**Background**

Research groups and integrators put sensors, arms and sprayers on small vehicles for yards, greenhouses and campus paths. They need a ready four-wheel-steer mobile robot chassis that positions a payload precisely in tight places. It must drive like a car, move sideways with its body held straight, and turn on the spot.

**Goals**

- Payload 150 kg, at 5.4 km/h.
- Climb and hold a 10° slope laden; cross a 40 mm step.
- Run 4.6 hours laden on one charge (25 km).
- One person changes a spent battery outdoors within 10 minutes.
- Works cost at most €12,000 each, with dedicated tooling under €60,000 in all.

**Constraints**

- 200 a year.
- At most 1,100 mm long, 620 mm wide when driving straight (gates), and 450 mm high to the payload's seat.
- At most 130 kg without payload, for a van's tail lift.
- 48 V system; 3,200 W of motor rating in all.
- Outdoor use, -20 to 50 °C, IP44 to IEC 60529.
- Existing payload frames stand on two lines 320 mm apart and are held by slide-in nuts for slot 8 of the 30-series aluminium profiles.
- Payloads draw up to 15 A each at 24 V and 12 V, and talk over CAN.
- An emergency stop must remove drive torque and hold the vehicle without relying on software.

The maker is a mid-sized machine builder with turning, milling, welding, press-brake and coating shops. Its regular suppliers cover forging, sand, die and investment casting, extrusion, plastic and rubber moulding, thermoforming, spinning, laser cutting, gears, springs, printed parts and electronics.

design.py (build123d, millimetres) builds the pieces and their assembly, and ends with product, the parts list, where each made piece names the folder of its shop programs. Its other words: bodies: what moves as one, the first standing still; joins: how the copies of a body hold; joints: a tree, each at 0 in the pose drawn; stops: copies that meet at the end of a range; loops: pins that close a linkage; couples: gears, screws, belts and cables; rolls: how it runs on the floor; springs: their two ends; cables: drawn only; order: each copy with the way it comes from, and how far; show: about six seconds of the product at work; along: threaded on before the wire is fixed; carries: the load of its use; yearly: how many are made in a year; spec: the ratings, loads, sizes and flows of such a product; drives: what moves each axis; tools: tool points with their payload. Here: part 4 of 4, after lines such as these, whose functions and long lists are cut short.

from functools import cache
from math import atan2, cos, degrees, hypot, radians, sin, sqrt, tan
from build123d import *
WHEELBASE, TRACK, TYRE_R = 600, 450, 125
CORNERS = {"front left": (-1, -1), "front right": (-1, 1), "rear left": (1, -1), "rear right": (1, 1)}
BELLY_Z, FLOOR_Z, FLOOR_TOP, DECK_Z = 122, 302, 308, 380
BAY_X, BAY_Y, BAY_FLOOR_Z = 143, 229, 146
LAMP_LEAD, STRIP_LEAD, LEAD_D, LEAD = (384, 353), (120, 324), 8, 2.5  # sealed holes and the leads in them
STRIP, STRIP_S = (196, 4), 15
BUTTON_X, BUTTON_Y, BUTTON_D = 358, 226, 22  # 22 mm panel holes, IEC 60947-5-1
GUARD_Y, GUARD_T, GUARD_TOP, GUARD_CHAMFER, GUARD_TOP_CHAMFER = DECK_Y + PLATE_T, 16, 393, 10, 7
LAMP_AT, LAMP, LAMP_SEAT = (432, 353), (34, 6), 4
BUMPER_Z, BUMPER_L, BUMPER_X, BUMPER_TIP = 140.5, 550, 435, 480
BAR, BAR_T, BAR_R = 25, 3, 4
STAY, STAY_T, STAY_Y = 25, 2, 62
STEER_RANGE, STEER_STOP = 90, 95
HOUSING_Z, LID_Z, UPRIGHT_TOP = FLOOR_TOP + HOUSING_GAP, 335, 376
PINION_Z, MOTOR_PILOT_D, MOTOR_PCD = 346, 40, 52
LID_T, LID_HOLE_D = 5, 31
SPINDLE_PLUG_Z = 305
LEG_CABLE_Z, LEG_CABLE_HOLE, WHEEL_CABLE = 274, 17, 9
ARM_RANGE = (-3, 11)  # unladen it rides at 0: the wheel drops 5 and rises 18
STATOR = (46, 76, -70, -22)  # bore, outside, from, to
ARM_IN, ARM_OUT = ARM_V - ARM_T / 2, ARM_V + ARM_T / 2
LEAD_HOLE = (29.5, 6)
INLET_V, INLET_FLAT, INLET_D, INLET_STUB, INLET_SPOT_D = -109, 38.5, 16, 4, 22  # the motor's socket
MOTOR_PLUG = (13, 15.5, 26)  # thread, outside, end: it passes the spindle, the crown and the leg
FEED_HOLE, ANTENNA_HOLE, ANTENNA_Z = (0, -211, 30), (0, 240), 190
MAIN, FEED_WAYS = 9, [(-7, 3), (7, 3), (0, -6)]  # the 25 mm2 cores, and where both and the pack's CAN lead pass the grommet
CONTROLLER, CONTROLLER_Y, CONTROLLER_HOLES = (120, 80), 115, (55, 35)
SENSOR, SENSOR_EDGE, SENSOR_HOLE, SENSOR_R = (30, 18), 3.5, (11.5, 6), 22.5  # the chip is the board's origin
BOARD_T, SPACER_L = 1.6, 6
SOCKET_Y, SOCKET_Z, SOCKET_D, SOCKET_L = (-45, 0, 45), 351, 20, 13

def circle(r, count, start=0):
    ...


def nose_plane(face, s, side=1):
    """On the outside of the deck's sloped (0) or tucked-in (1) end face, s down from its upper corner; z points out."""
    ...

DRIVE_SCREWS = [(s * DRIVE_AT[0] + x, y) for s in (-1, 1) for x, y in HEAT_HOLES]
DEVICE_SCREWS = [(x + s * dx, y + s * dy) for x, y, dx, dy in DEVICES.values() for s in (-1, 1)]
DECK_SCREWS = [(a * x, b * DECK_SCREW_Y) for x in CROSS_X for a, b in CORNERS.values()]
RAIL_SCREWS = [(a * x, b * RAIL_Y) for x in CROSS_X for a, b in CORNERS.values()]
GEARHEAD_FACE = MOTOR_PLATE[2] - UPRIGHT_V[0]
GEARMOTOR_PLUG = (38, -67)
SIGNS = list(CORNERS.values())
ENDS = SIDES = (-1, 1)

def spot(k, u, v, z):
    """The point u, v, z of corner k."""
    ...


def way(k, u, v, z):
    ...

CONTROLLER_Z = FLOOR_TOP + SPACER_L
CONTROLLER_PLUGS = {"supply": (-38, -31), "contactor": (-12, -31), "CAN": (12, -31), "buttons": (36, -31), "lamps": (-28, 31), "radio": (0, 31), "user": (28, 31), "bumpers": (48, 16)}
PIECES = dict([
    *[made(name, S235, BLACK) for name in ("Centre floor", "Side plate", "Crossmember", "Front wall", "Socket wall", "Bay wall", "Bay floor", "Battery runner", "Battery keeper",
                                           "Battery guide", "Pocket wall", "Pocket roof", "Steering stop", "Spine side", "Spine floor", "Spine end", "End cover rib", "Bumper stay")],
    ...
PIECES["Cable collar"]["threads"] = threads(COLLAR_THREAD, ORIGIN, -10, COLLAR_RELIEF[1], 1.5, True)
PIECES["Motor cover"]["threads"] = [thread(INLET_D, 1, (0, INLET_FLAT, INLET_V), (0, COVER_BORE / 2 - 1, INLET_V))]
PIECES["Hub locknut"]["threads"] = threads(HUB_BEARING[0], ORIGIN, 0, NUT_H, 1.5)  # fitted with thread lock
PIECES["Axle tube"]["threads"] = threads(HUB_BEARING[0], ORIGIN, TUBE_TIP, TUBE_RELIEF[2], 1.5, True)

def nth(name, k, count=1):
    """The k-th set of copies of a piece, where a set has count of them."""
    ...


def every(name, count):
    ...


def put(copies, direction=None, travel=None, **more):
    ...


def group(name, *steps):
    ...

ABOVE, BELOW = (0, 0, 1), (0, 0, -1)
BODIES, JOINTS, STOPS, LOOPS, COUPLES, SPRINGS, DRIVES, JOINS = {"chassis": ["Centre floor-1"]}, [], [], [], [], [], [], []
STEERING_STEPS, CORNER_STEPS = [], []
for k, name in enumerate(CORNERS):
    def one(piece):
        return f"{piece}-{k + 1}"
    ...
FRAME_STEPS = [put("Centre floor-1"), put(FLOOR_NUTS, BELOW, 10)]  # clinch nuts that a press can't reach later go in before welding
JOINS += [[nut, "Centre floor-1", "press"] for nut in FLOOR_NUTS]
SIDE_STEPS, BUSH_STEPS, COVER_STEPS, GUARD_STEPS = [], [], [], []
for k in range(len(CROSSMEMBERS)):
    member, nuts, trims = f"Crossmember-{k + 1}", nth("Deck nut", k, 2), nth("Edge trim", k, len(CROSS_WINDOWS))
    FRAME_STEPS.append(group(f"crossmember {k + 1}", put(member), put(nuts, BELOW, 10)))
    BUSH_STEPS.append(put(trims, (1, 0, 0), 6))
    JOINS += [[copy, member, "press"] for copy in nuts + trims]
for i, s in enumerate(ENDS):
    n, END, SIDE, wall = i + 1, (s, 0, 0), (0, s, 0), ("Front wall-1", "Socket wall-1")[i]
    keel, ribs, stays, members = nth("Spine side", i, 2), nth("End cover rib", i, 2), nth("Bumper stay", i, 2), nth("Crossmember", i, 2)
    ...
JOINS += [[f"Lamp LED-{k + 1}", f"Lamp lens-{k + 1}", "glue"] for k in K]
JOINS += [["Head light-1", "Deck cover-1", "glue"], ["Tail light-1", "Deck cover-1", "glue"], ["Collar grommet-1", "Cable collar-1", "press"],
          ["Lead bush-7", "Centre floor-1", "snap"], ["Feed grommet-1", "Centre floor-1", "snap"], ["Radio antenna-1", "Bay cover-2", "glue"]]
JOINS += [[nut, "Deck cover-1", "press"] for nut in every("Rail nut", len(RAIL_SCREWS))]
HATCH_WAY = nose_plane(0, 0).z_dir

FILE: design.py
ORDER = [  # each weldment is powder-coated before its next piece goes on, and the cables are laid before the deck
    *FRAME_STEPS,
    put("Battery keeper-1", BELOW, 140),
    group("bay floor", put("Bay floor-1"), put(every("Battery runner", 2), ABOVE, 10)),
    put("@bay floor", BELOW, 50),
    *SIDE_STEPS,
    put(every("Battery nut", 2), BELOW, 10),
    *[put(nth("Bay nut", i, 2), (0, -s, 0), 5) for i, s in enumerate(SIDES)],
    *STEERING_STEPS,
    *CORNER_STEPS,
    put(["Feed grommet-1", "Lead bush-7"], ABOVE, 15),
    *BUSH_STEPS,
    put(every("Heat plate", 2), ABOVE, 90),
    put(every("Servo drive", 4) + every("Brake chopper", 2), ABOVE, 90),
    put(every("Drive screw, thread lock", len(DRIVE_SCREWS)), ABOVE, 20),
    put(["Main fuse-1", "Contactor-1", "Distribution block-1", "Converter 24 V-1", "Converter 12 V-1", "Payload breaker-1", "Radio receiver-1"], ABOVE, 90),
    put(every("Device screw, nylon patch", len(DEVICE_SCREWS)), ABOVE, 20),
    put(nth("Board spacer", 4, 4), ABOVE, 20),
    put("Controller board-1", ABOVE, 80),
    put(nth("Board screw, thread lock", 4, 4), ABOVE, 20),
    put(["Charge socket-1", "Data socket-1", "Payload socket-1"], (1, 0, 0), 25),
    put(every("Socket nut", 3), path=[[-18, 0, 0], [0, 0, 50]]),
    *COVER_STEPS,
    put(every("Wall gasket", 2), ABOVE, 15),
    put(every("Deck gasket", 2), ABOVE, 15),
    group("deck", put("Deck cover-1"), put(every("Hatch nut", 2), list(-HATCH_WAY), 10), put(every("Rail nut", len(RAIL_SCREWS)), BELOW, 10), put("Head light-1", list(-nose_plane(1, 0, -1).z_dir), 10),
          put("Tail light-1", list(-nose_plane(1, 0).z_dir), 10), put(["Emergency stop button-1", "Start button-1", "Cable collar-1"], ABOVE, 45),
          put(every("Button nut", 2) + ["Collar nut-1"], BELOW, 45), put("Collar grommet-1", ABOVE, 15)),
    put("@deck", ABOVE, 100),
    put(every("Deck washer", len(DECK_SCREWS)), ABOVE, 20),
    put(every("Deck screw, thread lock", len(DECK_SCREWS)), ABOVE, 20),
    put(every("Rail", 2), ABOVE, 20),  # the rails stay on the deck when it is lifted off for the fuses
    put(every("Rail screw, thread lock", len(RAIL_SCREWS)), ABOVE, 25),
    *[put(nth("Rail cap", i, 2), (s, 0, 0), 15) for i, s in enumerate(ENDS)],
    put("Hatch-1", list(HATCH_WAY), 10),
    put(every("Hatch screw", 2), list(HATCH_WAY), 10),
    group("antenna cover", put("Bay cover-2"), put("Radio antenna-1", (0, -1, 0), 5)),
    put("@antenna cover", (0, 1, 0), 60),
    *GUARD_STEPS,
    put("Battery-1", (0, -1, 0), 480),  # last, as it is changed: two screws free the left bay cover, which slides down from under the guard
    put(every("Battery screw", 2), path=[[0, 0, 14], [0, -60, 0]]),
    put("Bay cover-1", path=[[0, 0, -52], [0, -60, 0]]),
    *[put(nth(piece, i, 2), (0, s, 0), 15) for i, s in enumerate(SIDES) for piece in ("Bay washer", "Bay screw")],
]


def run(body, d, *corners):
    """A cable's points on one body: straight from corner to corner, bent at a little over three diameters' radius."""
    p = [Vector(corner) for corner in corners]
    ways = [(b - a).normalized() for a, b in zip(p, p[1:])]
    points = [(p[0], ways[0])]
    for corner, a, b in zip(p[1:], ways, ways[1:]):
        reach = 3.2 * d * tan(radians(a.get_angle(b)) / 2) + 0.5
        points += [(corner - a * reach, a), (corner + b * reach, b)]
    return [[body, [round(v, 1) for v in at], [round(v, 3) for v in heading]] for at, heading in points + [(p[-1], ways[-1])]]


def cable(d, *corners, finish="black rubber", body="chassis"):
    return {"d": d, "finish": finish, "through": run(body, d, *corners)}


def from_controller(plug, z, dx=0):
    x, y = CONTROLLER_PLUGS[plug]
    return (x + dx, CONTROLLER_Y + y, CONTROLLER_Z + BOARD_T), (x + dx, CONTROLLER_Y + y, z)


# Supply rails and what they feed
#   48 V, 125 A fuse, 25 mm2: battery > main fuse > contactor > distribution block > four servo drives (4 mm2 pairs, 40 A branch fuses) and two brake choppers.
#     The choppers burn the braking energy that the pack can't take: when it is full or below 0 C, or the contactor is open.
#   48 V, always on: main fuse > distribution block > both converters (13 A), the charge socket and the payload socket (10 A).
#   Current: the eight motors at their ratings draw 78 A with losses, and all outlets 23 A. The drives keep the sum to the pack's 100 A, and their peaks, 159 A with the outlets, to 3 s.
#   24 V, 20 A: converter > controller board (0.6 A with lamps and contactor coil), the brakes' line (1.3 A, 3 A fuse) and payload socket (electronic breaker set to 16 A). 12 V, 20 A: converter > payload socket.
#     The payload socket's cable has four cores of 2.5 mm2 for 24 V and 12 V, and two of 1 mm2 for 48 V.
#   5 V and 3.3 V: made on the controller board, for its logic and the radio receiver.
#   Wheel motor (12.5 A rated, 25 A peak), its 24 V brake and its encoder board: first channel of the corner's servo drive, by one hybrid cable through the spindle to a plug on the motor.
#     Above the spindle this cable, rated for 180 degrees of twist a metre, lies free in a loop of 530 mm.
#   Steering motor (4.5 A rated, 9 A peak) and its own encoder: second channel, by one hybrid cable. The absolute encoder board on the lid has a lead to the same drive.
#   Stop, first channel: 24 V > first contact of the emergency stop button > contactor coil > switch on the controller board.
#   Stop, second channel, the brakes' line: 24 V > contactor's auxiliary contact > second contact of the button > safe-torque-off and brake inputs of all four drives.
#     The button so takes the torque away and closes the brakes without software, even if the motors keep the 48 V alive. The controller reads both channels, and won't start if they differ.
#   Safety edges: one input each on the controller board, which drops the contactor when an edge is pressed or its lead is broken.
#   Start button: switches both converters on, by way of the controller's plug. CAN: data socket > controller, and a second bus controller > four drives > battery.
# Single cores: from the pack to the distribution block, and inside the wheel motors. Every other cable holds all the cores of its circuit.
# Cable ties, and the service loops of the leads to the deck and the pack, aren't drawn
RED, YELLOW, PLUG_Z, LOOP_Z, AUXILIARY = "red plastic", "yellow plastic", 350, 366, (35, -165, 354)
PLUS_WAY, MINUS_WAY, CAN_WAY = [(FEED_HOLE[0] + x, FEED_HOLE[1] + y) for x, y in FEED_WAYS]
PACK_PLUG_Z = BAY_FLOOR_Z + 95


def drive_chain(d, shift, **more):
    """From drive to drive: rear right, front right, front left, rear left."""
    x, y = shift - 141, 206 - shift
    return [cable(d, (130, y, 354), (-130, y, 354), **more), cable(d, (130, -y, 354), (-130, -y, 354), **more),
            cable(d, (x, 188, 354), (x, 150, 354), (x, 120, LOOP_Z), (x, -120, LOOP_Z), (x, -150, 354), (x, -188, 354), **more)]


CABLES = [
    cable(MAIN, (*PLUS_WAY, PACK_PLUG_Z), (*PLUS_WAY, 338), (-35, -175, 337), finish=RED),
    cable(MAIN, (*MINUS_WAY, PACK_PLUG_Z), (*MINUS_WAY, 338), (0, -88, 333)),
    cable(MAIN, (-27, -130, 337), (23, -165, 349), finish=RED),
    cable(MAIN, (35, -129, 350), (30, -86, 335), finish=RED),
    cable(5, (-35, -123, 336), (-30, -88, 331), finish=RED),
    *[cable(5, (s * 42, -73, 334), (s * 102, -85, 343), (s * 125, -50, 333), (s * 155, -40, 332)) for s in ENDS],
    cable(4, (-45, 21, 340), (-45, -30, 352), (-10, -110, 362), (20, -160, 362), AUXILIARY, finish=YELLOW),
    cable(4, AUXILIARY, (62, -140, 362), (66, -20, 350), (110, 0, 343), (BUTTON_X - 14, 0, 343), (BUTTON_X + 6, -150, 351), (BUTTON_X + 3, 10 - BUTTON_Y, 361), finish=YELLOW),
    cable(4, AUXILIARY, (70, -200, 346), (130, -201, 346), finish=YELLOW),
    *drive_chain(4, 5, finish=YELLOW),
    *[cable(7, (s * 42, -80, 331), (s * 100, -100, PLUG_Z), (s * 130, -100, PLUG_Z)) for s in ENDS],
    *[cable(7, (s * 32, -80, 336), (s * 32, -80, 366), (s * 55, 100, 366), (s * 130, 100, 345)) for s in ENDS],
    *[cable(5, (s * 20, -72, 332), (s * 37, -37, 337)) for s in ENDS],
    cable(3, *from_controller("supply", 337), (-37, 27, 337)),
    cable(3, *from_controller("contactor", 356), (-5, -100, 356), (35, -163, 369), AUXILIARY),
    cable(3, *from_controller("CAN", 345), (60, 196, 345), (130, 196, PLUG_Z)),
    *drive_chain(3, 0),
    cable(3, (130, -195, PLUG_Z), (60, -195, PLUG_Z), (*CAN_WAY, 346), (*CAN_WAY, PACK_PLUG_Z - 4)),
    cable(3, *from_controller("radio", 338), (0, 190, 338), (0, 204, 326)),
    cable(LEAD, (0, 227, 319), (*ANTENNA_HOLE, 319), (*ANTENNA_HOLE, 285), (0, 218, 240), (0, BAY_Y - 1.5, ANTENNA_Z + 4)),
    cable(3, *from_controller("user", 352), (60, 30, 352), (80, 0, 349), (345, 0, 349), (382, 0, SOCKET_Z)),
    cable(6, (12, -80, 336), (12, -80, 358), (70, -5, 356), (345, -5, 356), (364, -45, SOCKET_Z), (382, -45, SOCKET_Z)),
    cable(9, (52, 21, 337), (85, 3, 355), (344, 3, 355), (361, 45, SOCKET_Z), (382, 45, SOCKET_Z)),  # both pass between the steering motors' ends
    cable(6, (-28, 27, 337), (-17, 51.5, 332)),
    cable(6, (17, 51.5, 332), (28, 27, 337)),
    cable(4, (0, -72, 332), (0, 0, 337), (22, 17, 337)),
    *[cable(LEAD, *from_controller("bumpers", 340, 2.5 * s), (s * 70, 90, 340), (s * 80, 18, 336), (s * 256, 18, 336), (s * 258, 18, 280), (s * 330, s * STAY_Y, BUMPER_Z),
            (s * (BUMPER_X + BAR + 1), s * STAY_Y, BUMPER_Z)) for s in ENDS],
    *[cable(3, *from_controller("buttons", 346, 3 * s), (75, 26 + 3 * s, 346), (110, 5 * s, 343), (BUTTON_X - 8, 5 * s, 343), (BUTTON_X, s * 150, 345), (BUTTON_X, s * (BUTTON_Y - 10), 355)) for s in SIDES],
]
WHEEL_LOOP = [(-111, -37, PLUG_Z), (-111, -65, PLUG_Z), (-140, -110, LOOP_Z), (-151, -209, LOOP_Z), (-88, -209, LOOP_Z), (-88, -15, 346), (0, 0, 378), (0, 0, SPINDLE_PLUG_Z + 10)]
STUB_END = INLET_FLAT - INLET_STUB
for k, name in enumerate(CORNERS):
    a, b = SIGNS[k]
    on_arm = lambda *corners: [spot(k, u, v, TYRE_R + z) for u, v, z in corners]
    CABLES += [
        {"d": WHEEL_CABLE, "finish": "black rubber", "through": [
            *run("chassis", WHEEL_CABLE, *[spot(k, *corner) for corner in WHEEL_LOOP]),
            *run(f"{name} leg", WHEEL_CABLE, spot(k, 0, 0, SPINDLE_PLUG_Z), spot(k, 0, 0, LEG_CABLE_Z), spot(k, 0, -64, LEG_CABLE_Z)),
            [f"{name} leg", spot(k, -8, -112, 250), way(k, 0, -0.3, -0.95)],
            *run(f"{name} arm", WHEEL_CABLE, *on_arm((0, INLET_V, INLET_FLAT + MOTOR_PLUG[2] + 3), (0, INLET_V, INLET_FLAT + 12)))]},
        *[cable(2, *on_arm((2.1 * s, INLET_V, STUB_END), (2.1 * s, INLET_V, 27.5), (2.1 * s, INLET_V + 9, 27.5), (u, ARM_IN - 1, LEAD_HOLE[0] + z), (u, STATOR[2], LEAD_HOLE[0] + z)),
                body=f"{name} arm", finish=colour)
          for s, (u, z), colour in zip((0, -1, 1), circle(1.3, 3, 90), (YELLOW, "green plastic", "blue plastic"))],
        *[cable(1.2, *on_arm((s * 5, INLET_V, STUB_END), (s * 5, INLET_V, 29.5), (s * 14, INLET_V, 26), (s * 14, INLET_V, 21)), body=f"{name} arm", finish=colour) for s, colour in zip(SIDES, (RED, "black plastic"))],
        *[cable(0.9, *on_arm((pin - 2.5, INLET_V - 3, STUB_END), (pin - 2.5, INLET_V - 3, 30), (pin - 2.5, INLET_V - 7, 26), (pin - 2.5, INLET_V - 7, 14)), body=f"{name} arm", finish=colour)
          for pin, colour in enumerate((RED, *["white plastic"] * 4, "black plastic"))],
        cable(6, spot(k, -GEARMOTOR_PLUG[0], GEARMOTOR_PLUG[1] - GEARHEAD_FACE, PINION_Z), spot(k, -100, -125, PLUG_Z)),
        cable(3, spot(k, SENSOR_R + 11, 0, LID_Z + LID_T + SPACER_L + BOARD_T), spot(k, SENSOR_R + 11, 0, 360), spot(k, 0, -15, 360), spot(k, -30, -19, 358), spot(k, -60, -32, 354), spot(k, -100, -32, 354)),
        cable(LEAD, *from_controller("lamps", 340, 2 * a + b), (a * 62, 60 + 3 * b, 352), (a * 80, 8 + 5 * b, 337), (a * 240, 5 * b, 337), (a * 345, 5 * b, 335), (a * 378, b * 120, 335),
              (a * LAMP_LEAD[0], b * 230, LAMP_LEAD[1]), (a * LAMP_LEAD[0], b * (GUARD_Y + 2.5), LAMP_LEAD[1]), (a * LAMP_AT[0], b * (GUARD_Y + 2.5), LAMP_LEAD[1])),
    ]
CABLES += [cable(LEAD, *from_controller("lamps", 334, 5 * s), (s * 66, 50, 344), (s * 80, 0, 334), (s * 350, 0, 333), (s * 375, s * STRIP_LEAD[0], STRIP_LEAD[1]),
                 (s * 408, s * STRIP_LEAD[0], STRIP_LEAD[1]), (s * 416, s * STRIP[0] / 2 + s * 4, 317)) for s in ENDS]

SPIN_ANGLE = degrees(atan2(WHEELBASE, TRACK))


def steer(*angles):
    return {f"{name} steering": angle for name, angle in zip(CORNERS, angles)}


PAYLOAD_KG = 150
product = {
    "name": "Four-wheel-steer outdoor mobile robot chassis",
    "yearly": 200,
    "pieces": PIECES,
    "bodies": BODIES,
    "joins": JOINS,
    "joints": JOINTS,
    "stops": STOPS,
    "loops": LOOPS,
    "couples": COUPLES,
    "springs": SPRINGS,
    "drives": DRIVES,
    "tools": [{"on": "Deck cover-1", "at": [0, 0, DECK_Z], "payload_kg": PAYLOAD_KG}],  # the payload stands on both rails, above this point
    "rolls": {"along": [-1, 0, 0], "wheels": [[f"{name} wheel", f"Tyre-{k + 1}"] for k, name in enumerate(CORNERS)]},
    "carries": [{"on": every("Rail", 2), "newtons": round(PAYLOAD_KG * 9.81)}],
    "cables": CABLES,
    "order": ORDER,
    "show": [
        {"move": {"roll": 400}, "seconds": 1.3},
        {"move": steer(25, 25, -25, -25), "seconds": 0.7},
        {"move": steer(-SPIN_ANGLE, SPIN_ANGLE, SPIN_ANGLE, -SPIN_ANGLE), "seconds": 0.9},
        {"move": steer(*[STEER_RANGE] * 4), "seconds": 1},
        {"move": steer(0, 0, 0, 0), "seconds": 0.8},
        {"move": {"front left suspension": ARM_RANGE[1], "rear right suspension": ARM_RANGE[1]}, "seconds": 0.4},
        {"move": {"front left suspension": 0, "rear right suspension": 0}, "seconds": 0.4},
        {"move": {"roll": 0}, "seconds": 1.2},
    ],
    # watts: the eight motors' ratings together; run_hours: 25 km laden at 5.4 km/h
    "spec": {"size": [960, 558, 395], "grams": 115000, "volts": 48, "watts": 3200, "ip": 44, "run_hours": 4.6, "use": "vehicle, outdoor", "celsius": [-20, 50]},
}
